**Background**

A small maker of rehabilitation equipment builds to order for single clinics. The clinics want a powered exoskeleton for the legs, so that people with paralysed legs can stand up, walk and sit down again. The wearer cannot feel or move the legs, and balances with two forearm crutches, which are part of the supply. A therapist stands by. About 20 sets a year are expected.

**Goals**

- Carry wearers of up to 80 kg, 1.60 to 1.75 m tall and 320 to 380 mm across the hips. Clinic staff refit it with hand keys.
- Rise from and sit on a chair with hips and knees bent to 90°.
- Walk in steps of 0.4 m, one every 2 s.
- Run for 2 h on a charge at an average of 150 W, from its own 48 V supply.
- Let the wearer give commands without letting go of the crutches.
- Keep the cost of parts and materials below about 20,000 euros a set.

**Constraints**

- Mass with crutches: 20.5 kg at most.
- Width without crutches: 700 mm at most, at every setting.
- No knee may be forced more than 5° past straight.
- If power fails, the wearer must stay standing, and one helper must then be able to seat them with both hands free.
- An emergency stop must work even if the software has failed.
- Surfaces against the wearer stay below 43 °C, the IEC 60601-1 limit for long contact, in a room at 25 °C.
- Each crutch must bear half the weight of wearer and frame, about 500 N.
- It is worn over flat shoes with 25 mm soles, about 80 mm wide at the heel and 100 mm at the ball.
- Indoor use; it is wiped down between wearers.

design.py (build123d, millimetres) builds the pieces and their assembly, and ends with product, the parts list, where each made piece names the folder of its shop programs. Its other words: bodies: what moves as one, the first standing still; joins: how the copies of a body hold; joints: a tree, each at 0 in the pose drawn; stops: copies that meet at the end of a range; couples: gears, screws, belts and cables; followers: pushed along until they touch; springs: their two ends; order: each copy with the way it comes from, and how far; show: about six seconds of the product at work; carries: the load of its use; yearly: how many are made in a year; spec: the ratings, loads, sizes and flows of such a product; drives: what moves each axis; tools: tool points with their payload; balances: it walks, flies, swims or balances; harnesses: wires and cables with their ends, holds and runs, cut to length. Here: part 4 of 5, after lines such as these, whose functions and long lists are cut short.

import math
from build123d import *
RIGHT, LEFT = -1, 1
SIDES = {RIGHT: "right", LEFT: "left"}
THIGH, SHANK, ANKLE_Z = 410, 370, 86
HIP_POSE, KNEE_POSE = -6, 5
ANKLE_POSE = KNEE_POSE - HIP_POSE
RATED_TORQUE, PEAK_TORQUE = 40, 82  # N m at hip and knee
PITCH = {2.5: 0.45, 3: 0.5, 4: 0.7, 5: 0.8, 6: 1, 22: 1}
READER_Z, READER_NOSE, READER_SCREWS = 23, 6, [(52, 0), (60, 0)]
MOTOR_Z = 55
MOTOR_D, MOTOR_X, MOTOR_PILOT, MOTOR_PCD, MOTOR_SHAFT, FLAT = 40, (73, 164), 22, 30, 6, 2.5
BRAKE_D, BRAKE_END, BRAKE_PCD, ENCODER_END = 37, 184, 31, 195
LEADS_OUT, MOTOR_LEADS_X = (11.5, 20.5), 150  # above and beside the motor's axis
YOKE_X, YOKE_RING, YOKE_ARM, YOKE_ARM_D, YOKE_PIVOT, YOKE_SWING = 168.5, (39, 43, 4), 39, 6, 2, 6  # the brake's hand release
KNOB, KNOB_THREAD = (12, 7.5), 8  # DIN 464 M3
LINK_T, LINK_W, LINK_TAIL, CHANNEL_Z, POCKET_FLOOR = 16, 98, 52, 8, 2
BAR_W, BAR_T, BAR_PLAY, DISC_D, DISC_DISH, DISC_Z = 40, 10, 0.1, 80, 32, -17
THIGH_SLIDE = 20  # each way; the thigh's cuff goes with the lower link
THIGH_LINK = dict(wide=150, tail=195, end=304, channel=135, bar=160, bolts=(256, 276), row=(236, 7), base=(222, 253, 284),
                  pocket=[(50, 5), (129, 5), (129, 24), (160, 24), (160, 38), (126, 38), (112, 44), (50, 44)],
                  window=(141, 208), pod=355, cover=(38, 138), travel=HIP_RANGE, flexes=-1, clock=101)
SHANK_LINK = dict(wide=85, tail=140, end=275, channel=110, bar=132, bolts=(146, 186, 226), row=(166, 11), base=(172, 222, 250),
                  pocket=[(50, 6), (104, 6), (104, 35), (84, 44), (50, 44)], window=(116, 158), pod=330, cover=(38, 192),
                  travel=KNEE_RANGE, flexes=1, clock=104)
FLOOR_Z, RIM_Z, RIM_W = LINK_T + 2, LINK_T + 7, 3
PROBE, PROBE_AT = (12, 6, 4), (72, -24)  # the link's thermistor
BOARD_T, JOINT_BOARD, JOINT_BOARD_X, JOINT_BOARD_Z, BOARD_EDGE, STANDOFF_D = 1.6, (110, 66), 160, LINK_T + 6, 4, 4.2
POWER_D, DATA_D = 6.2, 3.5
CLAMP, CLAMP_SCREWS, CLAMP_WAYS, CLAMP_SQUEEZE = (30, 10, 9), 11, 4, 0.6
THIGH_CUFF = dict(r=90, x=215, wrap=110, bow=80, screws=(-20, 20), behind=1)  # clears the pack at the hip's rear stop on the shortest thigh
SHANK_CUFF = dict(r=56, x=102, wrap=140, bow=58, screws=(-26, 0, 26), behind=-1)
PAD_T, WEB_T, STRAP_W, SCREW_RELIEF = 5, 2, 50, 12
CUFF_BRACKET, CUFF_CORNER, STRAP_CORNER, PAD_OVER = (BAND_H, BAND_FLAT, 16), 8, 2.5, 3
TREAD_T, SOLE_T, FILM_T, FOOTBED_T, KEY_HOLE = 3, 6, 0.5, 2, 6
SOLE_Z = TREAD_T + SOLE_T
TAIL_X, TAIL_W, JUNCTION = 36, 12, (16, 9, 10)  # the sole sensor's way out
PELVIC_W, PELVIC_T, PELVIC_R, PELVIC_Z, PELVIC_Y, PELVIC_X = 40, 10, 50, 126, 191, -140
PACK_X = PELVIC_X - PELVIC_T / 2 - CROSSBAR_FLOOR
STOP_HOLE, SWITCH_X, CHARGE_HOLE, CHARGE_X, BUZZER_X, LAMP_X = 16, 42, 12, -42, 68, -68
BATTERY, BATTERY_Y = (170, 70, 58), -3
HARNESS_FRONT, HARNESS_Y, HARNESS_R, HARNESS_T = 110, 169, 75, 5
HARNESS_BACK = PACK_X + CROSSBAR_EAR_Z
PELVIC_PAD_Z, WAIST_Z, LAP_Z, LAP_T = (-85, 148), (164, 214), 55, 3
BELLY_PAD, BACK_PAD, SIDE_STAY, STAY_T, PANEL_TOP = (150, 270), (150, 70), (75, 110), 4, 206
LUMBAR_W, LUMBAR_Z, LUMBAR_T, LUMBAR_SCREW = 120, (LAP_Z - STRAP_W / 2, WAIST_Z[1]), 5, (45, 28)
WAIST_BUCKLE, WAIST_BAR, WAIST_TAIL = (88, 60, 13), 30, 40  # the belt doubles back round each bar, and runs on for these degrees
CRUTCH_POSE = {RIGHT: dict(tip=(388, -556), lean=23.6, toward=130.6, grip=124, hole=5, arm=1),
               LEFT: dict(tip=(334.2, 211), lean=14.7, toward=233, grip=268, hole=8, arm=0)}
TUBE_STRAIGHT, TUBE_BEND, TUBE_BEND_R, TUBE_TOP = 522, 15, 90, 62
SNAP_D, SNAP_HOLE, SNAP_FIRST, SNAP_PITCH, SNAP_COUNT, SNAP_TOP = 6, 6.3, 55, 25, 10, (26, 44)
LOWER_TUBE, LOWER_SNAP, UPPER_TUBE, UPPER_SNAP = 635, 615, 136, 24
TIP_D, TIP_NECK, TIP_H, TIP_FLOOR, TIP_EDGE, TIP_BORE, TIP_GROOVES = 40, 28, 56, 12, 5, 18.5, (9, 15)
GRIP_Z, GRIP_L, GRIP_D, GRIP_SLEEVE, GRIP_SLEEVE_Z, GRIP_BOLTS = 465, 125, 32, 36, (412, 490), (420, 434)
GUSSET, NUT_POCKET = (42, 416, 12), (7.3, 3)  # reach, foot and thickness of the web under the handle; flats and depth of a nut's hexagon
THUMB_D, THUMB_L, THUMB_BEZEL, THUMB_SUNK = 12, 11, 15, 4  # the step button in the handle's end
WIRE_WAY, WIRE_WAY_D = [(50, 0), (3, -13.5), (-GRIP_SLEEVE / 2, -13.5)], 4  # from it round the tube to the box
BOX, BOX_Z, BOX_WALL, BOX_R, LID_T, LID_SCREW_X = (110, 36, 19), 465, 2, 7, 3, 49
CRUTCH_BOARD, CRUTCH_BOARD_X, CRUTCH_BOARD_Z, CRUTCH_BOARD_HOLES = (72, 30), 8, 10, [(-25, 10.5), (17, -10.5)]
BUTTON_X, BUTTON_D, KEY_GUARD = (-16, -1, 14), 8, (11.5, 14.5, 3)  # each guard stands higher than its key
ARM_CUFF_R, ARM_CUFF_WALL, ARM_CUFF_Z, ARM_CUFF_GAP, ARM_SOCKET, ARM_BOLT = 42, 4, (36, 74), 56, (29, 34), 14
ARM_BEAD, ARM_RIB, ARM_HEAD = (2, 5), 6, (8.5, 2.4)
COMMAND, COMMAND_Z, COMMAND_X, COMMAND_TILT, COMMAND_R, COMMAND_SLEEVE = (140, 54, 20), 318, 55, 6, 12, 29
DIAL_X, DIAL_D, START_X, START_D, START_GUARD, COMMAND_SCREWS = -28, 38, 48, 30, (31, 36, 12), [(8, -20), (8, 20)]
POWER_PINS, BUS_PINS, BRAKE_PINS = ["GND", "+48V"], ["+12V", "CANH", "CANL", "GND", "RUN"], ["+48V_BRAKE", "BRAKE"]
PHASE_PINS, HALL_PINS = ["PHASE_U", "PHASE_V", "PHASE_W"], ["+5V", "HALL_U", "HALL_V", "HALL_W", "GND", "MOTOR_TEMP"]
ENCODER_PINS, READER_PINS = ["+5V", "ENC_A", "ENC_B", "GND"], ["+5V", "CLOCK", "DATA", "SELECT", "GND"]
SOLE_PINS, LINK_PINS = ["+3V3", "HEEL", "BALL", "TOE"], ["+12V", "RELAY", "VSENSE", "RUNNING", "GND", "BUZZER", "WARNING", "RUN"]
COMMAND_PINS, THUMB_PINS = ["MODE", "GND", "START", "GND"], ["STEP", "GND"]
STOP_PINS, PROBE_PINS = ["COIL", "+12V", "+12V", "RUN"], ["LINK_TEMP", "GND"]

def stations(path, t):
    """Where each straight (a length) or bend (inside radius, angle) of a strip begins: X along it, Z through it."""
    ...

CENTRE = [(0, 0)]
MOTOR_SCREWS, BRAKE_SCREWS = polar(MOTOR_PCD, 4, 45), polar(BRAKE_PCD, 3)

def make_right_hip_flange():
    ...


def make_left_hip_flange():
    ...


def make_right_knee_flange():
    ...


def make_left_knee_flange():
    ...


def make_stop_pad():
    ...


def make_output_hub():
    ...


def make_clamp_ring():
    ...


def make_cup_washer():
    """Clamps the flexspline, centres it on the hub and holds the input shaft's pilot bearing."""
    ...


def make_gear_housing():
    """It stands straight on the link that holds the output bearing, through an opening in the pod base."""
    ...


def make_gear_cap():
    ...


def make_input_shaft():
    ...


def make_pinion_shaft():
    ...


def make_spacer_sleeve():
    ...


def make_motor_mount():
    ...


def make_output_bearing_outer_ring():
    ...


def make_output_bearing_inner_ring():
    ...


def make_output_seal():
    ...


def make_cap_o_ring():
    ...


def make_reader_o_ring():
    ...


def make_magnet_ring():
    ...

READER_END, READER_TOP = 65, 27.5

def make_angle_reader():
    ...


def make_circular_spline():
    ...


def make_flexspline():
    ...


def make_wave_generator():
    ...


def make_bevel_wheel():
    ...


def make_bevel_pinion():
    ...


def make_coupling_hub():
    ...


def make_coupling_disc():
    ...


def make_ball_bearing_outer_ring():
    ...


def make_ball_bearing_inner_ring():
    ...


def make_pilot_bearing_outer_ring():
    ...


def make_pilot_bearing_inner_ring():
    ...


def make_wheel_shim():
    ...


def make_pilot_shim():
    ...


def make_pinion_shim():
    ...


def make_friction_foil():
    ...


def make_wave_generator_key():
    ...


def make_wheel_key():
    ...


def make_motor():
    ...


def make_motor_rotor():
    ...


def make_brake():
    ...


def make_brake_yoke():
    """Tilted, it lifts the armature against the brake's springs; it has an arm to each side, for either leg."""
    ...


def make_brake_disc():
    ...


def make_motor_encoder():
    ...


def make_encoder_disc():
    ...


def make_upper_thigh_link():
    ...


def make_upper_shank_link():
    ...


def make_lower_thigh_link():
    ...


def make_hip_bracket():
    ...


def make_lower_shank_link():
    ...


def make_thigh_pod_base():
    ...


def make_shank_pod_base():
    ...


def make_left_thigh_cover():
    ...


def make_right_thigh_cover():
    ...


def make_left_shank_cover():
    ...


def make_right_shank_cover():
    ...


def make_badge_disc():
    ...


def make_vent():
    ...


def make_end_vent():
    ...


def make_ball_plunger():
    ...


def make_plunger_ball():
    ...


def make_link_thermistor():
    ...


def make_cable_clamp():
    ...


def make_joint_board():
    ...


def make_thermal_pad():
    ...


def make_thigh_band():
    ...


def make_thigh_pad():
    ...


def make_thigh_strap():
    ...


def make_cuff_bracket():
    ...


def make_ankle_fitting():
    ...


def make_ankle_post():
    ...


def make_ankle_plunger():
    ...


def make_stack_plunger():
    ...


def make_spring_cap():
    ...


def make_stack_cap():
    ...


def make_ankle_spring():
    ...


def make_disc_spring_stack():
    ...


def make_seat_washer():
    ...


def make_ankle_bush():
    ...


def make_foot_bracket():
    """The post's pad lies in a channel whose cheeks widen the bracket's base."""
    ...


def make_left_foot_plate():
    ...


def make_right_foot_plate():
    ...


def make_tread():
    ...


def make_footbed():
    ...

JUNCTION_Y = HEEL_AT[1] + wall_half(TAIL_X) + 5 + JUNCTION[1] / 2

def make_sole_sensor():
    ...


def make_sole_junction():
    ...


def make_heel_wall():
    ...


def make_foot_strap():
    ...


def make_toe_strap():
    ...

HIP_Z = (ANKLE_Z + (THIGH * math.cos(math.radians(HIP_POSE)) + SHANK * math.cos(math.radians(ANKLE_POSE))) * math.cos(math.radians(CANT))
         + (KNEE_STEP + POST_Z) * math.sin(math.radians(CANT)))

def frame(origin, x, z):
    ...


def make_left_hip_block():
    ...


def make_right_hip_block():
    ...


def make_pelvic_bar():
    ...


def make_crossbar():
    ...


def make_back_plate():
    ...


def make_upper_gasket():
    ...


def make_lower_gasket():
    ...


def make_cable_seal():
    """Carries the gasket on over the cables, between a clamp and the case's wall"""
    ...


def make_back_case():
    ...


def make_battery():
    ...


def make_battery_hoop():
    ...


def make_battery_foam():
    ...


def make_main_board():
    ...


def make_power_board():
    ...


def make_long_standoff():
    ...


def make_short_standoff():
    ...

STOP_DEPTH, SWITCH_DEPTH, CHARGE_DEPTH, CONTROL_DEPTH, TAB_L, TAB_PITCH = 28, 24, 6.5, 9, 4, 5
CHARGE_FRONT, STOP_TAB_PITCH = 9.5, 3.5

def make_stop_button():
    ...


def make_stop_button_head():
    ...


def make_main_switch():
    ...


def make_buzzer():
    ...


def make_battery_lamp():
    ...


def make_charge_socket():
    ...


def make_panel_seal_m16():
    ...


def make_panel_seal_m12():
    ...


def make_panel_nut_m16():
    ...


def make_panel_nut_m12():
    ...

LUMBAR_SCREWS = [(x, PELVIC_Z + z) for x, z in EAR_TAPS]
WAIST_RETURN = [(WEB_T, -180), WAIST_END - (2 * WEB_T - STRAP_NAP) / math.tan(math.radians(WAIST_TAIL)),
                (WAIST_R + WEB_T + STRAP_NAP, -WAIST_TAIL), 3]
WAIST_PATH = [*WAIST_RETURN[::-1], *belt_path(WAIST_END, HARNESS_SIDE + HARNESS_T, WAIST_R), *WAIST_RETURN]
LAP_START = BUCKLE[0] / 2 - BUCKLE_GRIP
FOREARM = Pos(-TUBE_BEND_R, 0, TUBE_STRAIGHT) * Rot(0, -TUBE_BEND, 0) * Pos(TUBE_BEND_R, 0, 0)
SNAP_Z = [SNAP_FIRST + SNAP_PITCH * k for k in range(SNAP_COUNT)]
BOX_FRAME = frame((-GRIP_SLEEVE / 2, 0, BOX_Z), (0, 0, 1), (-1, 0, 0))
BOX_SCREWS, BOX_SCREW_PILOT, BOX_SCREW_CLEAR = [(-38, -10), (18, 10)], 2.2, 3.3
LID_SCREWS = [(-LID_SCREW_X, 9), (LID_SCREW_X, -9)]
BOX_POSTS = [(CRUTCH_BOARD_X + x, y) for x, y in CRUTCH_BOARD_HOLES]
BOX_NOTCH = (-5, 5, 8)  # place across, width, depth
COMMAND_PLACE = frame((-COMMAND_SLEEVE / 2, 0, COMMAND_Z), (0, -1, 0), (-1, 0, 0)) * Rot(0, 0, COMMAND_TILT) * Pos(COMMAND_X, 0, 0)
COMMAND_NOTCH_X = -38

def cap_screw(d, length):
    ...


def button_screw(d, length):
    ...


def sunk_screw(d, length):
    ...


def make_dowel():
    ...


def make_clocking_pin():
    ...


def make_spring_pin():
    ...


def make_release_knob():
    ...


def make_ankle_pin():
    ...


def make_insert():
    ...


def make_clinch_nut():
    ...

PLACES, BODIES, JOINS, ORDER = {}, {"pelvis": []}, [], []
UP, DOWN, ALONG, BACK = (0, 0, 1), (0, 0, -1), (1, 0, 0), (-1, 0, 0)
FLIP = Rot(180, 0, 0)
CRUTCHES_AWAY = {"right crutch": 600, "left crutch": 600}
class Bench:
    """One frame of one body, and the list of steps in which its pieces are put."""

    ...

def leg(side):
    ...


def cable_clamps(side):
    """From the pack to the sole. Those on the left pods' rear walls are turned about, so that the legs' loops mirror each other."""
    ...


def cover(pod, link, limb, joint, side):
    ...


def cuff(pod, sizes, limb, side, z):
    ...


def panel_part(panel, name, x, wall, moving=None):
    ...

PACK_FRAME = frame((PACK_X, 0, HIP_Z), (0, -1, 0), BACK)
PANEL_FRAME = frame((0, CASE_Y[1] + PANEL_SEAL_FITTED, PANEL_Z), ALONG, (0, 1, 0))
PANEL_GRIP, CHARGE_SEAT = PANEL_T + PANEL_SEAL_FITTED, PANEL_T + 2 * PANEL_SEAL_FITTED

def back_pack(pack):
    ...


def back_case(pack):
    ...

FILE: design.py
def body_harness(pelvis):
    sewn = pelvis.aside()
    back = frame((HARNESS_BACK, 0, 0), (0, 1, 0), ALONG)
    plate = sewn.put("Lumbar plate", back)
    seat_pad = frame((HARNESS_FRONT - HARNESS_R, -HARNESS_Y, sum(PELVIC_PAD_Z) / 2), BACK, (0, 1, 0))
    seat_pad = sewn.put("Pelvic pad", seat_pad, way=ALONG, glue=plate)
    sewn.on(back).put("Back pad", Pos(0, PELVIC_PAD_Z[1] + BACK_PAD[1], LUMBAR_T), glue=plate)
    stays = [frame(((HARNESS_FRONT + HARNESS_BACK) / 2, side * (HARNESS_Y - HARNESS_T), PANEL_TOP), (side, 0, 0), (0, -side, 0)) for side in SIDES]
    stays = sewn.put("Side stay", *stays, sew=seat_pad)
    waist = sewn.aside(Pos(HARNESS_FRONT - HARNESS_T, 0, sum(WAIST_Z) / 2))
    clasp = waist.put("Waist buckle", frame((0, 0, 0), (0, 1, 0), ALONG))
    belt = waist.thread("Waist belt", frame((WEB_T, -WAIST_BAR, 0), (0, -1, 0), BACK) * stations(WAIST_PATH, WEB_T)[len(WAIST_RETURN)].inverse())
    JOINS.extend([[*belt, *clasp, "clamp"], *[[*belt, stay, "sew"] for stay in stays]])
    sewn.take("waist belt", waist)
    # The belly pad is sewn to one end of the belt, and lies under the buckle and the other end
    sewn.put("Belly pad", frame((HARNESS_FRONT - HARNESS_T, 0, PANEL_TOP), (0, -1, 0), BACK), way=DOWN, sew=belt)
    lap = sewn.aside()
    buckle = lap.put("Buckle", frame((HARNESS_FRONT + LAP_T / 2, 0, LAP_Z), (0, 1, 0), ALONG))
    strap = lap.thread("Lap strap", frame((HARNESS_FRONT + LAP_T, -LAP_START, LAP_Z), (0, -1, 0), BACK))
    JOINS.extend([[*strap, *buckle, "clamp"], [*strap, *seat_pad, "sew"]])
    sewn.take("lap belt", lap, DOWN, 180)
    pelvis.take("body harness", sewn, ALONG, 300)
    pelvis.on(back).screws("Sunk screw M5x14", LUMBAR_SCREWS, LUMBAR_T)


def through_bolts(bench, screw, heights, nut, head, plane=Plane.XZ):
    across = bench.on(plane.location)
    across.screws(screw, [(0, z) for z in heights], head)
    across.screws("Lock nut", [(0, z) for z in heights], nut, DOWN)


THUMB_FRAME = frame((GRIP_L - THUMB_SUNK, 0, GRIP_Z), UP, ALONG)
COMMAND_PANEL = COMMAND_PLACE * Pos(0, 0, LID_T + COMMAND[2])


def crutch(side):
    name, pose = f"{SIDES[side]} crutch", CRUTCH_POSE[side]
    lean = math.radians(pose["lean"])
    stand = Pos(*pose["tip"], (TIP_D / 2 - TIP_EDGE) * math.sin(lean) + TIP_EDGE * (1 - math.cos(lean))) * Rot(0, 0, pose["toward"])
    drawn_out = TIP_FLOOR + LOWER_SNAP - SNAP_Z[pose["hole"]]
    stick = Bench(name, stand * Rot(0, pose["lean"], 0) * Rot(0, 0, pose["grip"] - pose["toward"]) * Pos(0, 0, drawn_out))
    tube = stick.put("Crutch main tube")
    grip = stick.put("Crutch grip", way=DOWN, travel=TUBE_STRAIGHT)
    through_bolts(stick, "Button screw M4x40", GRIP_BOLTS, NUT_POCKET[1] - GRIP_SLEEVE / 2, GRIP_SLEEVE / 2)
    stick.on(THUMB_FRAME).put("Thumb button", glue=grip)
    box = stick.on(BOX_FRAME)
    box.put("Button box")
    box.screws("Tapping screw 2.9x9.5", BOX_SCREWS, BOX_WALL)
    keys = box.aside(Pos(0, 0, CRUTCH_BOARD_Z))
    keys.put("Crutch button", *[Pos(x, 0, BOARD_T) for x in BUTTON_X], solder=keys.put("Crutch board", Pos(CRUTCH_BOARD_X, 0, 0)))
    box.take(f"{name} board", keys)
    box.screws("Tapping screw 2.2x6.5", BOX_POSTS, CRUTCH_BOARD_Z + BOARD_T)
    if side == RIGHT:
        stick.put("Command bracket", way=DOWN, travel=TUBE_STRAIGHT)
        through_bolts(stick, "Button screw M4x35", [COMMAND_Z], -COMMAND_SLEEVE / 2, COMMAND_SLEEVE / 2)
        panel = stick.aside(COMMAND_PANEL)
        panel.put("Command housing", Pos(0, 0, -COMMAND[2]))
        switch = panel_part(panel, "Mode switch", DIAL_X, BOX_WALL, moving="Mode dial")
        panel.joint("mode", name, "mode dial", at=(DIAL_X, 0, 0), holds_by=switch)
        panel_part(panel, "Start button", START_X, BOX_WALL)
        stick.on(COMMAND_PLACE).take("command unit", panel)
        stick.on(COMMAND_PLACE).screws("Tapping screw 2.2x9.5", COMMAND_SCREWS, -1, DOWN)
    box.put("Button box lid", Pos(0, 0, BOX[2]))
    box.screws("Tapping screw 2.2x9.5", LID_SCREWS, BOX[2] + LID_T)

    stick.put("Crutch collar", way=DOWN, glue=tube)
    lower = stick.aside(Pos(0, 0, TIP_FLOOR - drawn_out))
    lower.put("Crutch tip", Pos(0, 0, -TIP_FLOOR), way=DOWN, press=lower.put("Crutch lower tube"))
    lower.put("Snap button", Pos(0, 0, LOWER_SNAP) * FLIP)
    stick.take(f"{name} leg", lower, DOWN, 300)
    arm = stick.on(FOREARM)
    arm.put("Crutch collar", Pos(0, 0, TUBE_TOP) * FLIP, glue=tube)
    upper = arm.aside(Pos(0, 0, SNAP_TOP[pose["arm"]] - UPPER_SNAP))
    upper.put("Crutch upper tube")
    upper.put("Snap button", Pos(0, 0, UPPER_SNAP), way=DOWN, travel=70)
    socket = upper.on(Pos(0, 0, UPPER_TUBE - ARM_SOCKET[1]))
    socket.put("Forearm cuff")
    through_bolts(socket, "Button screw M4x35", [ARM_BOLT], -ARM_SOCKET[0] / 2, ARM_SOCKET[0] / 2 - ARM_HEAD[1], Plane.YZ)
    arm.take(f"{name} cuff", upper)
    floor = Bench(name, stand, ORDER)
    floor.take(name, stick, BACK, 400)
    floor.joint(name, "pelvis", name, "slide", axis=BACK, range=[0, CRUTCHES_AWAY[name]], loose=True)
    return stick


PELVIS = Bench("pelvis", Pos(0, 0, HIP_Z), ORDER)
PACK = Bench("pelvis", PACK_FRAME, ORDER)
PELVIS.put("Crossbar", frame((PACK_X, 0, PELVIC_Z), (0, 1, 0), ALONG))
LEGS = {side: leg(side) for side in SIDES}
back_pack(PACK)
CLAMPS = {side: cable_clamps(side) for side in SIDES}
back_case(PACK)
for hand, (thigh_pod, shank_pod, _) in LEGS.items():
    cover(thigh_pod, THIGH_LINK, "thigh", "hip", hand)
    cover(shank_pod, SHANK_LINK, "shank", "knee", hand)
for hand, (thigh_pod, shank_pod, _) in LEGS.items():
    cuff(thigh_pod, THIGH_CUFF, "thigh", hand, CHANNEL_Z - BAR_T)
    shank_pod.put("Cuff bracket", Pos(SHANK_CUFF["x"], 0, -CUFF_BRACKET[2]), way=DOWN, travel=20)
    cuff(shank_pod, SHANK_CUFF, "shank", hand, -CUFF_BRACKET[2])
body_harness(PELVIS)
CRUTCHES = {side: crutch(side) for side in SIDES}


# Wiring
# 48 V, 15 A, and 30 A for the seconds of rising: battery, XT60, 30 A fuse, 35 A relay; for each leg two transistors, a 15 A fuse,
# and an AWG16 loom on XT30 plugs to the hip's board and on to the knee's.
# Each brake has a 0.5 A fuse. The charger feeds the battery through a diode and a 3 A fuse, so the socket's pins are dead without it.
# 12 V, 1 A: main switch and converter on the power board. It gives 0.51 A at most: relay 0.12, main board 0.03, buzzer and
# battery lamp 0.04 and, while the 48 V is off, 0.08 for each joint's logic through the bus loom.
# 5 V, 0.5 A: a converter on each joint board, which gives 0.17 A. 3.3 V: regulators on the joint boards and the main board.
# Lamp and buzzer warn of a low battery while there is still charge to sit down, and of any fault.
# 3 V: a coin cell in each crutch, which talks to the main board by radio.
# Each joint board: J7 motor (3.6 A, 7.4 A peak), J8 Hall sensors and winding thermistor, J9 brake, J10 motor encoder, J3 joint angle,
# J11 link thermistor, J6 sole (knees). A lifted brake is held at half its voltage, with 1.5 W.
# When a link reaches 39 C the buzzer warns and the wearer is seated; at 41 C the drives stay off until it has cooled.
# The CAN pair is twisted at a lay of 25 mm before it is drawn into the bus loom's braid.
# The stop button has two contacts. One lies in the relay's coil circuit: the legs' transistors break the 48 V, and the relay opens dry.
# The other feeds RUN, the bus loom's fifth wire. Without RUN, gates on each joint board shut the bridge and the brake's transistor,
# so the brake closes without the processor, even while the wearer's weight turns the motor.
# Without power, a helper sets the knob in the rear wall of each pod, where it stays, and has both hands free to seat the wearer.
# At every start each drive pushes against its brake, and refuses to run if a knob is still set.

COLOURS = {"+": "red", "GND": "black", "_U": "yellow", "_V": "green", "_W": "blue", "CANH": "yellow", "CANL": "green"}
HARNESSES = []


def wires(nets, size, amps, start="a", end="b", first=1):
    colour = lambda net: next((colour for mark, colour in COLOURS.items() if mark in net), "white")
    return [[net, f"{start}.{k + 1}", f"{end}.{k + first}", f"{size} {colour(net)} silicone", amps] for k, net in enumerate(nets)]


def socket_of(board, ref):
    return {"board": board, "ref": ref}


def lead(bench, unit, at, out, by="lead", **more):
    return {"on": unit, "by": by, "at": bench.point(*at), "out": bench.way(*out), **more}


def tabs(panel, unit, x, deep, out=DOWN, pitch=TAB_PITCH):
    return lead(panel, unit, (x, 0, -deep - TAB_L), out, "solder", row=panel.way(*ALONG), pitch=pitch)


def groove(bench, clamp, x, d):
    return {"by": clamp, "at": bench.point(x, 0, (d - CLAMP_SQUEEZE) / 2), "along": bench.way(0, 1, 0)}


def loom(name, after, a, b, via, cores, holds=None, cover=None):
    run = ["a", *via, "b"]
    HARNESSES.append({"name": name.capitalize(), "after": after, "ends": {"a": a, "b": b}, "holds": holds or {},
                      "runs": [{"via": run, "cover": cover} if cover else run], "wires": cores})


def drive_leads(name, pod, n):
    board, after, high, wide = f"Joint board-{n}", f"@{name} drive", MOTOR_Z + LEADS_OUT[0], LEADS_OUT[1]
    probe = (PROBE_AT[0] + PROBE[0] / 2, PROBE_AT[1], POCKET_FLOOR + PROBE[2] / 2)
    for what, unit, at, out, ref, cores, length in (
            ("phases", "Motor", (MOTOR_LEADS_X, wide, high), BACK, "J7", wires(PHASE_PINS, "AWG20", 3.6), 46),
            ("Hall sensors", "Motor", (MOTOR_LEADS_X, -wide, high), BACK, "J8", wires(HALL_PINS, "AWG26", 0.02), 55),
            ("brake", "Brake", (BRAKE_END - 2, wide, high), ALONG, "J9", wires(BRAKE_PINS, "AWG26", 0.13), 55),
            ("encoder", "Motor encoder", (ENCODER_END - 3, -wide, high), ALONG, "J10", wires(ENCODER_PINS, "AWG26", 0.05), 50),
            ("angle", "Angle reader", (READER_END, 0, READER_Z - 2), ALONG, "J3", wires(READER_PINS, "AWG28", 0.05), 41),
            ("thermistor", "Link thermistor", probe, ALONG, "J11", wires(PROBE_PINS, "AWG28", 0.01), 110)):
        loom(f"{name} {what}", board if what in ("angle", "thermistor") else after, lead(pod, f"{unit}-{n}", at, out), socket_of(board, ref), [length], cores)


def leg_looms(side):
    name, (thigh, lower, sole) = SIDES[side], LEGS[side]
    n, ref = (1, "J2") if side == RIGHT else (3, "J3")
    hip, knee, after = f"Joint board-{n}", f"Joint board-{n + 1}", "@back pack"
    drive_leads(f"{name} hip", thigh, n)
    drive_leads(f"{name} knee", lower, n + 1)
    for what, x, d, source, into, onward, nets, size, amps, (first, entry, exit_) in (
            ("power", CLAMP_WAYS, POWER_D, "Power board-1", "J1", "J4", POWER_PINS, "AWG16", 3.75, (58, 79, 39) if side == RIGHT else (55, 50, 70)),
            ("bus", -CLAMP_WAYS, DATA_D, "Main board-1", "J2", "J5", BUS_PINS, "AWG26", 0.08, (66, 48, 80) if side == RIGHT else (66, 78, 49))):
        holds = [groove(bench, clamp, x, d) for bench, clamp in CLAMPS[side]]
        fused = [net.replace("+48V", f"+48V_{name[0].upper()}>+48V") for net in nets]
        hip_loop = [PELVIS.point(-155, side * (185 + 2 * x), 55), PELVIS.point(-125, side * (205 + 2 * x), -85)]
        knee_loop = [thigh.point(THIGH - 50, side * 100, RIM_Z + 10 + 2 * x)]
        loom(f"{name} hip {what}", after, socket_of(source, ref), socket_of(hip, into),
             [first, "pack", 390 if side == RIGHT else 395, *hip_loop, "thigh", entry], wires(fused, size, 2 * amps),
             dict(pack=holds[0], thigh=holds[1]), "braid")
        loom(f"{name} knee {what}", after, socket_of(hip, onward), socket_of(knee, into),
             [exit_, "thigh", 280, *knee_loop, "shank", entry], wires(nets, size, amps),
             dict(thigh=holds[2], shank=holds[3]), "braid")
    junction = lead(sole, f"Sole junction-{(n + 1) // 2}", (TAIL_X, side * JUNCTION_Y, SOLE_Z + FILM_T + JUNCTION[2]), UP)
    tied = {"tie": f"Lower shank link-{(n + 1) // 2}", "at": lower.point(SHANK - 68, -side * (BAR_W + DATA_D + 1) / 2, CHANNEL_Z - 3),
            "along": lower.way(*ALONG)}
    # The spare length in the pod is let out through the clamp when the shank is set longer
    loom(f"{name} sole", after, junction, socket_of(knee, "J6"), [146, "ankle", 58, "shank", 128], wires(SOLE_PINS, "AWG26", 0.01),
         dict(ankle=tied, shank=groove(*CLAMPS[side][4], -CLAMP_WAYS, DATA_D)), "white braid")


def pack_looms():
    panel, power, after = PACK.on(PANEL_FRAME), "Power board-1", "@back pack"
    loom("battery", after, lead(PACK, "Battery-1", (70, BATTERY_Y + BATTERY[1] / 2, 45), (0, 1, 0)), socket_of(power, "J1"),
         [110], wires(["GND", "BAT"], "AWG12", 15))
    # The case's leads are long enough to be plugged in before it shuts
    loom("stop button", after, tabs(panel, "Stop button-1", 0, STOP_DEPTH, pitch=STOP_TAB_PITCH), socket_of(power, "J6"), [90],
         wires(STOP_PINS, "AWG24", 0.12))
    loom("main switch", after, tabs(panel, "Main switch-1", SWITCH_X, SWITCH_DEPTH), socket_of(power, "J5"), [90],
         wires(["FUSED", "SWITCHED"], "AWG24", 0.2))
    loom("charger", after, tabs(panel, "Charge socket-1", CHARGE_X, CHARGE_SEAT + CHARGE_DEPTH), socket_of(power, "J4"), [100],
         wires(["CHARGE", "GND"], "AWG20", 2))
    for unit, x, ref, net in (("Buzzer", BUZZER_X, "J8", "BUZZER"), ("Battery lamp", LAMP_X, "J9", "WARNING")):
        loom(unit, after, tabs(panel, f"{unit}-1", x, SWITCH_DEPTH), socket_of(power, ref), [90], wires(["+12V", net], "AWG26", 0.02))
    loom("board link", after, socket_of(power, "J7"), socket_of("Main board-1", "J1"), [45], wires(LINK_PINS, "AWG26", 0.4))


def command_loom(stick):
    panel, box = stick.on(COMMAND_PANEL), stick.on(BOX_FRAME)
    HARNESSES.append({
        "name": "Command unit", "after": "@command unit",
        "ends": {"dial": tabs(panel, "Mode switch-1", DIAL_X, CONTROL_DEPTH, (0, 1, 0)),
                 "start": tabs(panel, "Start button-1", START_X, CONTROL_DEPTH, (0, -1, 0)), "b": socket_of("Crutch board-1", "J1")},
        "holds": {"out": {"by": "glue", "on": "Command housing-1", "at": panel.point(COMMAND_NOTCH_X, COMMAND[1] / 2 - 1, 5 - COMMAND[2]),
                          "along": panel.way(0, 1, 0)},
                  "in": {"by": "glue", "on": "Button box-1", "at": box.point(1 - BOX[0] / 2, BOX_NOTCH[0], BOX[2] - BOX_NOTCH[2] + 2),
                         "along": box.way(*ALONG)}},
        "runs": [["dial", 30, "out"], ["start", 120, "out"], {"via": ["out", 75, "in", 26, "b"], "cover": "sleeve"}],
        "wires": wires(COMMAND_PINS[:2], "AWG28", 0.01, "dial") + wires(COMMAND_PINS[2:], "AWG28", 0.01, "start", first=3)})


def thumb_lead(side):
    stick, n = CRUTCHES[side], 1 if side == RIGHT else 2
    way = [stick.point(x, y, GRIP_Z) for x, y in WIRE_WAY]
    button = lead(stick.on(THUMB_FRAME), f"Thumb button-{n}", (0, 0, -THUMB_L), DOWN, row=stick.way(*UP), pitch=TAB_PITCH)
    loom(f"{SIDES[side]} thumb button", f"Button box-{n}", button, {**socket_of(f"Crutch board-{n}", "J2"), "fitted_in_place": True},
         [183, *way], wires(THUMB_PINS, "AWG28", 0.01))


pack_looms()
for hand in SIDES:
    leg_looms(hand)
    thumb_lead(hand)
command_loom(CRUTCHES[RIGHT])


# Materials and bought parts

HARD, SOFT, SHEET = "aluminium 7075-T6", "aluminium 6061-T6", "aluminium 5052-H32"
MADE = {
    (HARD, "aluminium"): ["Upper thigh link", "Lower thigh link", "Upper shank link", "Lower shank link", "Hip bracket", "Left hip flange",
                          "Right hip flange", "Left knee flange", "Right knee flange", "Output hub", "Clamp ring", "Gear housing",
                          "Ankle fitting", "Foot bracket", "Left hip block", "Right hip block", "Crossbar", "Thigh band"],
    (HARD, "black anodised aluminium"): ["Shank band"],
    (SOFT, "aluminium"): ["Gear cap", "Motor mount", "Thigh pod base", "Shank pod base", "Cuff bracket", "Pelvic bar", "Lumbar plate",
                          "Left foot plate", "Right foot plate", "Crutch main tube", "Crutch lower tube", "Crutch upper tube"],
    (SHEET, "aluminium"): ["Heel wall", "Back plate", "Battery hoop"],
    ("alloy steel 42CrMo4", "steel"): ["Input shaft", "Pinion shaft", "Cup washer", "Spacer sleeve"],  # from tempered bar
    ("alloy steel 42CrMo4", "blackened steel"): ["Ankle post", "Ankle plunger", "Stack plunger", "Spring cap", "Stack cap"],
    ("spring steel", "zinc steel"): ["Ankle spring"],
    ("PA12", "#7c1a20 paint"): ["Left thigh cover", "Right thigh cover", "Left shank cover", "Right shank cover"],
    ("PA12", "black plastic"): ["Back case", "Cable clamp", "Crutch grip"],
    ("PA12", "grey plastic"): ["Forearm cuff", "Crutch collar", "Command bracket", "Command housing"],
    ("PA12", "white plastic"): ["Button box", "Button box lid"],
    ("ABS", "#3f7fc4 plastic"): ["Badge disc"],  # a printed film
    ("ABS", "black plastic"): ["Shin plate"],
    ("fabric", "black fabric"): ["Thigh strap", "Shank strap", "Foot strap", "Toe strap", "Pelvic pad", "Waist belt", "Lap strap",
                                 "Belly pad", "Side stay"],  # webbing, and foam faced with nylon
    ("rubber NBR", "black rubber"): ["Tread", "Footbed", "Stop pad"],
    ("foam", "black foam"): ["Battery foam", "Upper gasket", "Lower gasket", "Cable seal", "Shin pad", "Thigh pad", "Shank pad", "Back pad"],  # closed-cell
    ("FR4", "green plastic"): ["Joint board", "Main board", "Power board", "Crutch board"],
}
STANDARDS = {"Cap": "ISO4762", "Button": "ISO7380", "Sunk": "ISO10642", "Tapping": "TAPPING"}


def thread(d, pitch, z0, z1, male=False, spots=CENTRE):
    return [{"male": male, "d": d, "pitch": pitch, "from": [x, y, z0], "to": [x, y, z1]} for x, y in spots]


def bought(name, material, finish, grams, **more):
    return {"bought": name, "material": material, "finish": finish, "grams": grams, **more}


REDUCER = "strain wave reducer, size 20 cup set with keyed 9 mm bore, 100 to 1, 40 N m"
ROLLER_RING = "crossed roller bearing 60 x 76 x 8, sealed"
MOTOR = "brushless motor 40 x 91, 48 V, 130 W, 3.6 A, 0.34 N m, 4640 rpm unloaded, with Hall sensors, thermistor and cross-drilled shaft"
BRAKE = "spring brake 37 x 20, 48 V, 6 W, 0.4 N m, with hand release"
COUPLING = "Oldham coupling 16 x 17, bores 6 with 2 mm pin holes, 1.6 N m"
ENCODER = "incremental encoder 37 x 11, 5 V, 1024 lines"
STOP_BUTTON = "emergency stop switch with one-piece 16 mm barrel, 30 mm mushroom, 2 NC, IP65"
BALL_PLUNGER = "spring ball plunger 8 x 16, plain body, ball 4.5, stroke 1.5, 15 to 30 N"
MODE_SWITCH = "rotary switch 16 mm, 6 detents all round, with resistor ladder"
BOUGHT = {
    "Circular spline": bought(REDUCER, "steel", "steel", 130),
    "Flexspline": bought(REDUCER, "steel", "steel", 56),
    "Wave generator": bought(REDUCER, "steel", "steel", 84),
    "Output bearing outer ring": bought(ROLLER_RING, "steel", "steel", 46),
    "Output bearing inner ring": bought(ROLLER_RING, "steel", "steel", 44),
    "Output seal": bought("shaft seal 65 x 72 x 4, NBR", "rubber NBR", "black rubber", 4),
    "Cap O-ring": {"bought": "ORING 70x1.5"}, "Reader O-ring": {"bought": "ORING 6x1"},
    "Friction foil": bought("diamond-nickel friction shim for a size 20 cup set, 16 x 32 x 0.2", "steel", "nickel", 0.8),
    "Wheel shim": bought("bearing shim ring 13 x 16 x 0.5", "steel", "steel", 0.26),
    "Pilot shim": bought("bearing shim ring 10.5 x 13 x 0.5", "steel", "steel", 0.17),
    "Pinion shim": bought("shim ring 6 x 10 x 0.5", "steel", "steel", 0.19),
    "Bevel wheel": bought("straight bevel gear, module 1, 36 teeth, hardened, bore 8 with keyway", "steel", "blackened steel", 40),
    "Bevel pinion": bought("straight bevel gear, module 1, 18 teeth, hardened, bore 6 with 2 mm pin hole", "steel", "blackened steel", 16),
    "Coupling hub": bought(COUPLING, "aluminium", "aluminium", 3), "Coupling disc": bought(COUPLING, "acetal (POM)", "black plastic", 1),
    "Spring pin": bought("slotted spring pin ISO 8752 2 x 12, heavy duty, 2.82 kN", "spring steel", "blackened steel", 0.18, flexible=True),
    "Ball bearing outer ring": {"bought": "BEARING 688"}, "Ball bearing inner ring": {"bought": "BEARING 688"},
    "Pilot bearing outer ring": {"bought": "BEARING 686"}, "Pilot bearing inner ring": {"bought": "BEARING 686"},
    "Wave generator key": bought("parallel key DIN 6885 A 3 x 3 x 8", "steel", "steel", 0.5),
    "Wheel key": bought("parallel key DIN 6885 A 2 x 2 x 8", "steel", "steel", 0.24),
    "Motor": bought(MOTOR, "steel", "black paint", 430, threads=thread(3, PITCH[3], MOTOR_X[0], MOTOR_X[0] + 6, spots=MOTOR_SCREWS)
                    + thread(2.5, PITCH[2.5], MOTOR_X[1], MOTOR_X[1] - 5, spots=BRAKE_SCREWS)),
    "Motor rotor": bought(MOTOR, "steel", "steel", 160),
    "Brake": bought(BRAKE, "steel", "zinc steel", 112), "Brake disc": bought(BRAKE, "steel", "blackened steel", 8),
    "Brake yoke": bought(BRAKE, "steel", "zinc steel", 15, threads=[
        {"male": False, "d": 3, "pitch": PITCH[3], "from": [0, side * YOKE_ARM, YOKE_X], "to": [0, side * (YOKE_ARM - KNOB_THREAD - 2), YOKE_X]}
        for side in SIDES]),
    "Release knob": bought("knurled thumb screw M3 x 8, with collar, head 12 x 7.5", "stainless steel 303", "stainless steel", 3.6,
                           threads=thread(3, PITCH[3], 0, -KNOB_THREAD, True)),
    "Motor encoder": bought(ENCODER, "PC", "black plastic", 14), "Encoder disc": bought(ENCODER, "aluminium", "aluminium", 3),
    "Magnet ring": bought("nonius magnet ring 58 x 65 x 4, radial track", "steel", "blackened steel", 14),
    "Angle reader": bought("absolute magnetic read head, 17 bit SSI, 5 V", "PA6", "black plastic", 6),
    "Thermal pad": bought("thermal gap pad 36 x 20 x 4.5, 3 W/mK", "silicone", "grey rubber", 9),
    "Link thermistor": bought("NTC surface thermistor 10 k, potted in a 12 x 6 x 4 case, with leads", "aluminium", "aluminium", 0.7),
    "Ball plunger": bought(BALL_PLUNGER, "steel", "blackened steel", 4.8), "Plunger ball": bought(BALL_PLUNGER, "hardened steel", "steel", 0.37),
    "Vent": bought("sintered bronze breather vent, plain 6 mm stem", "bronze", "bronze", 1.5),
    "End vent": bought("sintered stainless breather vent, plain 6 mm stem", "stainless steel 316", "stainless steel", 1.4),
    "Ankle bush": bought("flanged composite bush 10 x 12 x 7, flange 18", "mild steel strip with sintered bronze and PTFE lining", "zinc steel", 2.87),
    "Disc spring stack": bought("stack of 48 disc springs DIN 2093 A18 in nested pairs, 2510 N", "spring steel 51CrV4", "blackened steel", 71),
    "Seat washer": bought("shim ring 8 x 14 x 0.5", "steel", "steel", 0.41),
    "Sole sensor": bought("insole force sensing film, heel, ball and toe zones", "PET", "dark grey plastic", 12, flexible=True),
    "Sole junction": bought("moulded 4-way lead junction for sensor films", "PA6", "black plastic", 2),
    "Battery": bought("lithium-ion battery 13S2P, 48 V, 6.4 Ah, 20 A and 35 A for 10 s, with protection board and thermistor", "PVC", "blue plastic", 1450),
    "Stop button": bought(STOP_BUTTON, "PA6", "black plastic", 14, threads=thread(STOP_HOLE, 1, 0, -12, True)),
    "Stop button head": bought(STOP_BUTTON, "PA6", "#8a2a20 plastic", 8),
    "Main switch": bought("latching push switch 16 mm, 60 V DC 3 A, IP65", "stainless steel", "stainless steel", 16,
                          threads=thread(STOP_HOLE, 1, 0, -12, True)),
    "Buzzer": bought("panel buzzer 16 mm, 12 V, 15 mA, 80 dB, IP65", "PA6", "black plastic", 9, threads=thread(STOP_HOLE, 1, 0, -12, True)),
    "Battery lamp": bought("signal lamp 16 mm, LED, 12 V, 20 mA, amber, IP65", "PC", "#c88a1e plastic", 8, threads=thread(STOP_HOLE, 1, 0, -12, True)),
    "Charge socket": bought("circular panel socket GX12, 2 pins, 5 A, sealed", "zinc", "nickel", 6,
                            threads=thread(CHARGE_HOLE, 1, 0, CHARGE_FRONT, True)),
    "Mode switch": bought(MODE_SWITCH, "PA6", "black plastic", 6, threads=thread(STOP_HOLE, 1, 0, -CONTROL_DEPTH, True)),
    "Mode dial": bought(MODE_SWITCH, "ABS", "black plastic", 9),
    "Start button": bought("push button 16 mm, 30 mm bezel, 1 NO", "PA6", "black plastic", 10,
                           threads=thread(STOP_HOLE, 1, 0, -CONTROL_DEPTH, True)),
    "Panel nut M16": bought("panel nut M16 x 1", "brass", "nickel", 2.5, threads=thread(STOP_HOLE, 1, 0, -3)),
    "Panel nut M12": bought("panel nut M12 x 1", "brass", "nickel", 1, threads=thread(CHARGE_HOLE, 1, 0, -2)),
    "Panel seal M16": bought("flat sealing ring 16 x 19 x 1, EPDM", "rubber EPDM", "black rubber", 0.1),
    "Panel seal M12": bought("flat sealing ring 12 x 15 x 1, EPDM", "rubber EPDM", "black rubber", 0.08),
    "Crutch button": bought("tact switch 6 x 6 with 8 mm cap", "PA6", "dark grey plastic", 0.6),
    "Thumb button": bought("short push button 12 mm with plain barrel and leads, 1 NO, 4 N", "PA6", "black plastic", 2.2),
    "Buckle": bought("belt buckle with a cam clip at each end, for 50 mm webbing", "aluminium", "chrome", 85),
    "Waist buckle": bought("side-release buckle with a ladder-lock clip at each end, for 50 mm webbing, 2 kN", "PA6", "black plastic", 42),
    "Crutch tip": bought("crutch ferrule for 19 mm tube", "rubber", "black rubber", 50),
    "Snap button": bought("tube snap button 6 mm, single, for 19 mm tube", "spring steel", "zinc steel", 3.7, flexible=True),
    "Dowel": bought("hardened dowel pin 5 m6 x 14, steel, ISO 8734", "hardened steel, 60 HRC", "steel", 2.1),
    "Ankle pin": bought("hardened dowel pin 10 m6 x 32, steel, ISO 8734", "hardened steel, 60 HRC", "steel", 19.5),
    "Clocking pin": {"bought": "ISO2338 3x28"},
    "Clinch nut": {"bought": "CLINCH M3"}, "Insert": {"bought": "INSERT M3x5"}, "Lock nut": {"bought": "ISO10511 M4"},
    "Long standoff": {"bought": "STANDOFF M3x10"}, "Short standoff": {"bought": "STANDOFF M3x6"},
    **{name: {"bought": f"{STANDARDS[name.split()[0]]} {name.split()[2]}"} for name in PLACES if " screw " in name},
}


def stance(right, left, seconds=0.8):
    """Flexion of hip, knee and ankle of each leg."""
    return {"seconds": seconds, "move": {f"{name} {joint}": angle - pose for name, angles in (("right", right), ("left", left))
                                         for joint, angle, pose in zip(("hip", "knee", "ankle"), angles, STANDING)}}


STANDING, SWING, STRIKE, LOADED, PUSH, SEATED = (HIP_POSE, KNEE_POSE, ANKLE_POSE), (30, 60, 8), (26, 5, 2), (4, 10, 8), (-16, 12, 20), (88, 90, 6)
SHOW = [{"move": CRUTCHES_AWAY, "seconds": 0.8},
        stance(SWING, LOADED), stance(STRIKE, PUSH), stance(LOADED, SWING), stance(PUSH, STRIKE), stance(SWING, LOADED),
        stance(STANDING, STANDING), stance(SEATED, SEATED, 1.3), stance(STANDING, STANDING, 1.3)]

# The drives' peak torque as it passes to the cuffs and, from both hips, to the waist; half of wearer and frame on a crutch
LOADS = [{"on": "Thigh band-1", "newtons": round(1000 * PEAK_TORQUE / (THIGH_CUFF["x"] - THIGH_SLIDE)), "way": LEGS[RIGHT][0].way(0, RIGHT, 0)},
         *[{"on": "Shank band-1", "newtons": round(1000 * PEAK_TORQUE / SHANK_CUFF["x"]), "way": LEGS[RIGHT][1].way(0, way, 0)} for way in (-1, 1)],
         *[{"on": "Lumbar plate-1", "newtons": round(2000 * PEAK_TORQUE / (sum(WAIST_Z) / 2)), "way": list(way),
            "at": PELVIS.point(HARNESS_BACK + LUMBAR_T, 0, sum(WAIST_Z) / 2)} for way in (BACK, ALONG)],
         {"on": "Crutch grip-1", "newtons": 500, "way": CRUTCHES[RIGHT].way(*DOWN), "at": CRUTCHES[RIGHT].point(70, 0, GRIP_Z + GRIP_D / 2)}]


def copies(name, piece):
    return [(place, piece) for place in PLACES[name]]


if __name__ == "__main__":
    assembly = Compound(children=[
        *[at * piece for at, piece in copies("Crossbar", make_crossbar())],  # Crossbar
        *[at * piece for at, piece in copies("Pelvic bar", make_pelvic_bar())],  # Pelvic bar
        *[at * piece for at, piece in copies("Sunk screw M6x16", sunk_screw(6, 16))],  # Sunk screw M6x16
        *[at * piece for at, piece in copies("Right hip block", make_right_hip_block())],  # Right hip block
        *[at * piece for at, piece in copies("Hip bracket", make_hip_bracket())],  # Hip bracket
        *[at * piece for at, piece in copies("Sunk screw M6x20", sunk_screw(6, 20))],  # Sunk screw M6x20
        *[at * piece for at, piece in copies("Dowel", make_dowel())],  # Dowel
        *[at * piece for at, piece in copies("Upper thigh link", make_upper_thigh_link())],  # Upper thigh link
        *[at * piece for at, piece in copies("Output seal", make_output_seal())],  # Output seal
        *[at * piece for at, piece in copies("Output bearing outer ring", make_output_bearing_outer_ring())],  # Output bearing outer ring
        *[at * piece for at, piece in copies("Output bearing inner ring", make_output_bearing_inner_ring())],  # Output bearing inner ring
        *[at * piece for at, piece in copies("Clocking pin", make_clocking_pin())],  # Clocking pin
        *[at * piece for at, piece in copies("Right hip flange", make_right_hip_flange())],  # Right hip flange
        *[at * piece for at, piece in copies("Left hip flange", make_left_hip_flange())],  # Left hip flange
        *[at * piece for at, piece in copies("Right knee flange", make_right_knee_flange())],  # Right knee flange
        *[at * piece for at, piece in copies("Left knee flange", make_left_knee_flange())],  # Left knee flange
        *[at * piece for at, piece in copies("Sunk screw M3x12", sunk_screw(3, 12))],  # Sunk screw M3x12
        *[at * piece for at, piece in copies("Stop pad", make_stop_pad())],  # Stop pad
        *[at * piece for at, piece in copies("Output hub", make_output_hub())],  # Output hub
        *[at * piece for at, piece in copies("Clamp ring", make_clamp_ring())],  # Clamp ring
        *[at * piece for at, piece in copies("Magnet ring", make_magnet_ring())],  # Magnet ring

        *[at * piece for at, piece in copies("Friction foil", make_friction_foil())],  # Friction foil
        *[at * piece for at, piece in copies("Flexspline", make_flexspline())],  # Flexspline
        *[at * piece for at, piece in copies("Cup washer", make_cup_washer())],  # Cup washer
        *[at * piece for at, piece in copies("Cap screw M3x14", cap_screw(3, 14))],  # Cap screw M3x14
        *[at * piece for at, piece in copies("Pilot shim", make_pilot_shim())],  # Pilot shim
        *[at * piece for at, piece in copies("Thigh pod base", make_thigh_pod_base())],  # Thigh pod base
        *[at * piece for at, piece in copies("Short standoff", make_short_standoff())],  # Short standoff
        *[at * piece for at, piece in copies("Button screw M4x8", button_screw(4, 8))],  # Button screw M4x8
        *[at * piece for at, piece in copies("Gear housing", make_gear_housing())],  # Gear housing
        *[at * piece for at, piece in copies("Reader O-ring", make_reader_o_ring())],  # Reader O-ring
        *[at * piece for at, piece in copies("Angle reader", make_angle_reader())],  # Angle reader
        *[at * piece for at, piece in copies("Cap screw M3x16", cap_screw(3, 16))],  # Cap screw M3x16
        *[at * piece for at, piece in copies("Circular spline", make_circular_spline())],  # Circular spline
        *[at * piece for at, piece in copies("Input shaft", make_input_shaft())],  # Input shaft
        *[at * piece for at, piece in copies("Wave generator key", make_wave_generator_key())],  # Wave generator key
        *[at * piece for at, piece in copies("Wave generator", make_wave_generator())],  # Wave generator
        *[at * piece for at, piece in copies("Spacer sleeve", make_spacer_sleeve())],  # Spacer sleeve
        *[at * piece for at, piece in copies("Wheel key", make_wheel_key())],  # Wheel key
        *[at * piece for at, piece in copies("Bevel wheel", make_bevel_wheel())],  # Bevel wheel
        *[at * piece for at, piece in copies("Ball bearing outer ring", make_ball_bearing_outer_ring())],  # Ball bearing outer ring
        *[at * piece for at, piece in copies("Ball bearing inner ring", make_ball_bearing_inner_ring())],  # Ball bearing inner ring
        *[at * piece for at, piece in copies("Pilot bearing outer ring", make_pilot_bearing_outer_ring())],  # Pilot bearing outer ring
        *[at * piece for at, piece in copies("Pilot bearing inner ring", make_pilot_bearing_inner_ring())],  # Pilot bearing inner ring
        *[at * piece for at, piece in copies("Wheel shim", make_wheel_shim())],  # Wheel shim
        *[at * piece for at, piece in copies("Cap O-ring", make_cap_o_ring())],  # Cap O-ring
        *[at * piece for at, piece in copies("Gear cap", make_gear_cap())],  # Gear cap
        *[at * piece for at, piece in copies("Cap screw M4x40", cap_screw(4, 40))],  # Cap screw M4x40
        *[at * piece for at, piece in copies("Thermal pad", make_thermal_pad())],  # Thermal pad
        *[at * piece for at, piece in copies("Link thermistor", make_link_thermistor())],  # Link thermistor
        *[at * piece for at, piece in copies("Joint board", make_joint_board())],  # Joint board
        *[at * piece for at, piece in copies("Button screw M3x6", button_screw(3, 6))],  # Button screw M3x6
        *[at * piece for at, piece in copies("Motor mount", make_motor_mount())],  # Motor mount
        *[at * piece for at, piece in copies("Pinion shaft", make_pinion_shaft())],  # Pinion shaft
        *[at * piece for at, piece in copies("Pinion shim", make_pinion_shim())],  # Pinion shim
        *[at * piece for at, piece in copies("Bevel pinion", make_bevel_pinion())],  # Bevel pinion
        *[at * piece for at, piece in copies("Spring pin", make_spring_pin())],  # Spring pin
        *[at * piece for at, piece in copies("Coupling hub", make_coupling_hub())],  # Coupling hub
        *[at * piece for at, piece in copies("Coupling disc", make_coupling_disc())],  # Coupling disc
        *[at * piece for at, piece in copies("Motor", make_motor())],  # Motor
        *[at * piece for at, piece in copies("Motor rotor", make_motor_rotor())],  # Motor rotor
        *[at * piece for at, piece in copies("Brake", make_brake())],  # Brake
        *[at * piece for at, piece in copies("Brake disc", make_brake_disc())],  # Brake disc
        *[at * piece for at, piece in copies("Brake yoke", make_brake_yoke())],  # Brake yoke
        *[at * piece for at, piece in copies("Release knob", make_release_knob())],  # Release knob
        *[at * piece for at, piece in copies("Ball plunger", make_ball_plunger())],  # Ball plunger
        *[at * piece for at, piece in copies("Plunger ball", make_plunger_ball())],  # Plunger ball
        *[at * piece for at, piece in copies("Motor encoder", make_motor_encoder())],  # Motor encoder
        *[at * piece for at, piece in copies("Encoder disc", make_encoder_disc())],  # Encoder disc
        *[at * piece for at, piece in copies("Cap screw M2.5x35", cap_screw(2.5, 35))],  # Cap screw M2.5x35
        *[at * piece for at, piece in copies("Cap screw M4x16", cap_screw(4, 16))],  # Cap screw M4x16
        *[at * piece for at, piece in copies("Cap screw M5x14", cap_screw(5, 14))],  # Cap screw M5x14
        *[at * piece for at, piece in copies("Lower thigh link", make_lower_thigh_link())],  # Lower thigh link
        *[at * piece for at, piece in copies("Upper shank link", make_upper_shank_link())],  # Upper shank link
        *[at * piece for at, piece in copies("Shank pod base", make_shank_pod_base())],  # Shank pod base
        *[at * piece for at, piece in copies("Lower shank link", make_lower_shank_link())],  # Lower shank link
        *[at * piece for at, piece in copies("Ankle pin", make_ankle_pin())],  # Ankle pin
        *[at * piece for at, piece in copies("Ankle post", make_ankle_post())],  # Ankle post
        *[at * piece for at, piece in copies("Ankle bush", make_ankle_bush())],  # Ankle bush
        *[at * piece for at, piece in copies("Ankle fitting", make_ankle_fitting())],  # Ankle fitting
        *[at * piece for at, piece in copies("Sunk screw M5x20", sunk_screw(5, 20))],  # Sunk screw M5x20
        *[at * piece for at, piece in copies("Ankle spring", make_ankle_spring())],  # Ankle spring
        *[at * piece for at, piece in copies("Seat washer", make_seat_washer())],  # Seat washer
        *[at * piece for at, piece in copies("Ankle plunger", make_ankle_plunger())],  # Ankle plunger
        *[at * piece for at, piece in copies("Disc spring stack", make_disc_spring_stack())],  # Disc spring stack
        *[at * piece for at, piece in copies("Spring cap", make_spring_cap())],  # Spring cap
        *[at * piece for at, piece in copies("Stack plunger", make_stack_plunger())],  # Stack plunger
        *[at * piece for at, piece in copies("Stack cap", make_stack_cap())],  # Stack cap
        *[at * piece for at, piece in copies("Right foot plate", make_right_foot_plate())],  # Right foot plate
        *[at * piece for at, piece in copies("Heel wall", make_heel_wall())],  # Heel wall
        *[at * piece for at, piece in copies("Foot bracket", make_foot_bracket())],  # Foot bracket
        *[at * piece for at, piece in copies("Sunk screw M5x16", sunk_screw(5, 16))],  # Sunk screw M5x16
        *[at * piece for at, piece in copies("Sunk screw M5x14", sunk_screw(5, 14))],  # Sunk screw M5x14
        *[at * piece for at, piece in copies("Tread", make_tread())],  # Tread
        *[at * piece for at, piece in copies("Sole sensor", make_sole_sensor())],  # Sole sensor
        *[at * piece for at, piece in copies("Sole junction", make_sole_junction())],  # Sole junction
        *[at * piece for at, piece in copies("Footbed", make_footbed())],  # Footbed
        *[at * piece for at, piece in copies("Foot strap", make_foot_strap())],  # Foot strap
        *[at * piece for at, piece in copies("Toe strap", make_toe_strap())],  # Toe strap
        *[at * piece for at, piece in copies("Left hip block", make_left_hip_block())],  # Left hip block
        *[at * piece for at, piece in copies("Left foot plate", make_left_foot_plate())],  # Left foot plate
        *[at * piece for at, piece in copies("Back plate", make_back_plate())],  # Back plate
        *[at * piece for at, piece in copies("Upper gasket", make_upper_gasket())],  # Upper gasket
        *[at * piece for at, piece in copies("Lower gasket", make_lower_gasket())],  # Lower gasket
        *[at * piece for at, piece in copies("Cable seal", make_cable_seal())],  # Cable seal
        *[at * piece for at, piece in copies("Long standoff", make_long_standoff())],  # Long standoff
        *[at * piece for at, piece in copies("Clinch nut", make_clinch_nut())],  # Clinch nut
        *[at * piece for at, piece in copies("Stop button", make_stop_button())],  # Stop button
        *[at * piece for at, piece in copies("Stop button head", make_stop_button_head())],  # Stop button head
        *[at * piece for at, piece in copies("Panel nut M16", make_panel_nut_m16())],  # Panel nut M16
        *[at * piece for at, piece in copies("Main switch", make_main_switch())],  # Main switch
        *[at * piece for at, piece in copies("Buzzer", make_buzzer())],  # Buzzer
        *[at * piece for at, piece in copies("Battery lamp", make_battery_lamp())],  # Battery lamp
        *[at * piece for at, piece in copies("Charge socket", make_charge_socket())],  # Charge socket
        *[at * piece for at, piece in copies("Panel nut M12", make_panel_nut_m12())],  # Panel nut M12
        *[at * piece for at, piece in copies("Panel seal M16", make_panel_seal_m16())],  # Panel seal M16
        *[at * piece for at, piece in copies("Panel seal M12", make_panel_seal_m12())],  # Panel seal M12
        *[at * piece for at, piece in copies("Main board", make_main_board())],  # Main board
        *[at * piece for at, piece in copies("Power board", make_power_board())],  # Power board
        *[at * piece for at, piece in copies("Battery", make_battery())],  # Battery
        *[at * piece for at, piece in copies("Battery hoop", make_battery_hoop())],  # Battery hoop
        *[at * piece for at, piece in copies("Battery foam", make_battery_foam())],  # Battery foam
        *[at * piece for at, piece in copies("Button screw M5x10", button_screw(5, 10))],  # Button screw M5x10
        *[at * piece for at, piece in copies("Cable clamp", make_cable_clamp())],  # Cable clamp
        *[at * piece for at, piece in copies("Back case", make_back_case())],  # Back case
        *[at * piece for at, piece in copies("Insert", make_insert())],  # Insert
        *[at * piece for at, piece in copies("Button screw M3x8", button_screw(3, 8))],  # Button screw M3x8
        *[at * piece for at, piece in copies("Right thigh cover", make_right_thigh_cover())],  # Right thigh cover
        *[at * piece for at, piece in copies("Vent", make_vent())],  # Vent
        *[at * piece for at, piece in copies("End vent", make_end_vent())],  # End vent
        *[at * piece for at, piece in copies("Badge disc", make_badge_disc())],  # Badge disc
        *[at * piece for at, piece in copies("Cap screw M3x12", cap_screw(3, 12))],  # Cap screw M3x12
        *[at * piece for at, piece in copies("Right shank cover", make_right_shank_cover())],  # Right shank cover
        *[at * piece for at, piece in copies("Left thigh cover", make_left_thigh_cover())],  # Left thigh cover
        *[at * piece for at, piece in copies("Left shank cover", make_left_shank_cover())],  # Left shank cover
        *[at * piece for at, piece in copies("Thigh band", make_thigh_band())],  # Thigh band
        *[at * piece for at, piece in copies("Thigh pad", make_thigh_pad())],  # Thigh pad
        *[at * piece for at, piece in copies("Thigh strap", make_thigh_strap())],  # Thigh strap
        *[at * piece for at, piece in copies("Cuff bracket", make_cuff_bracket())],  # Cuff bracket
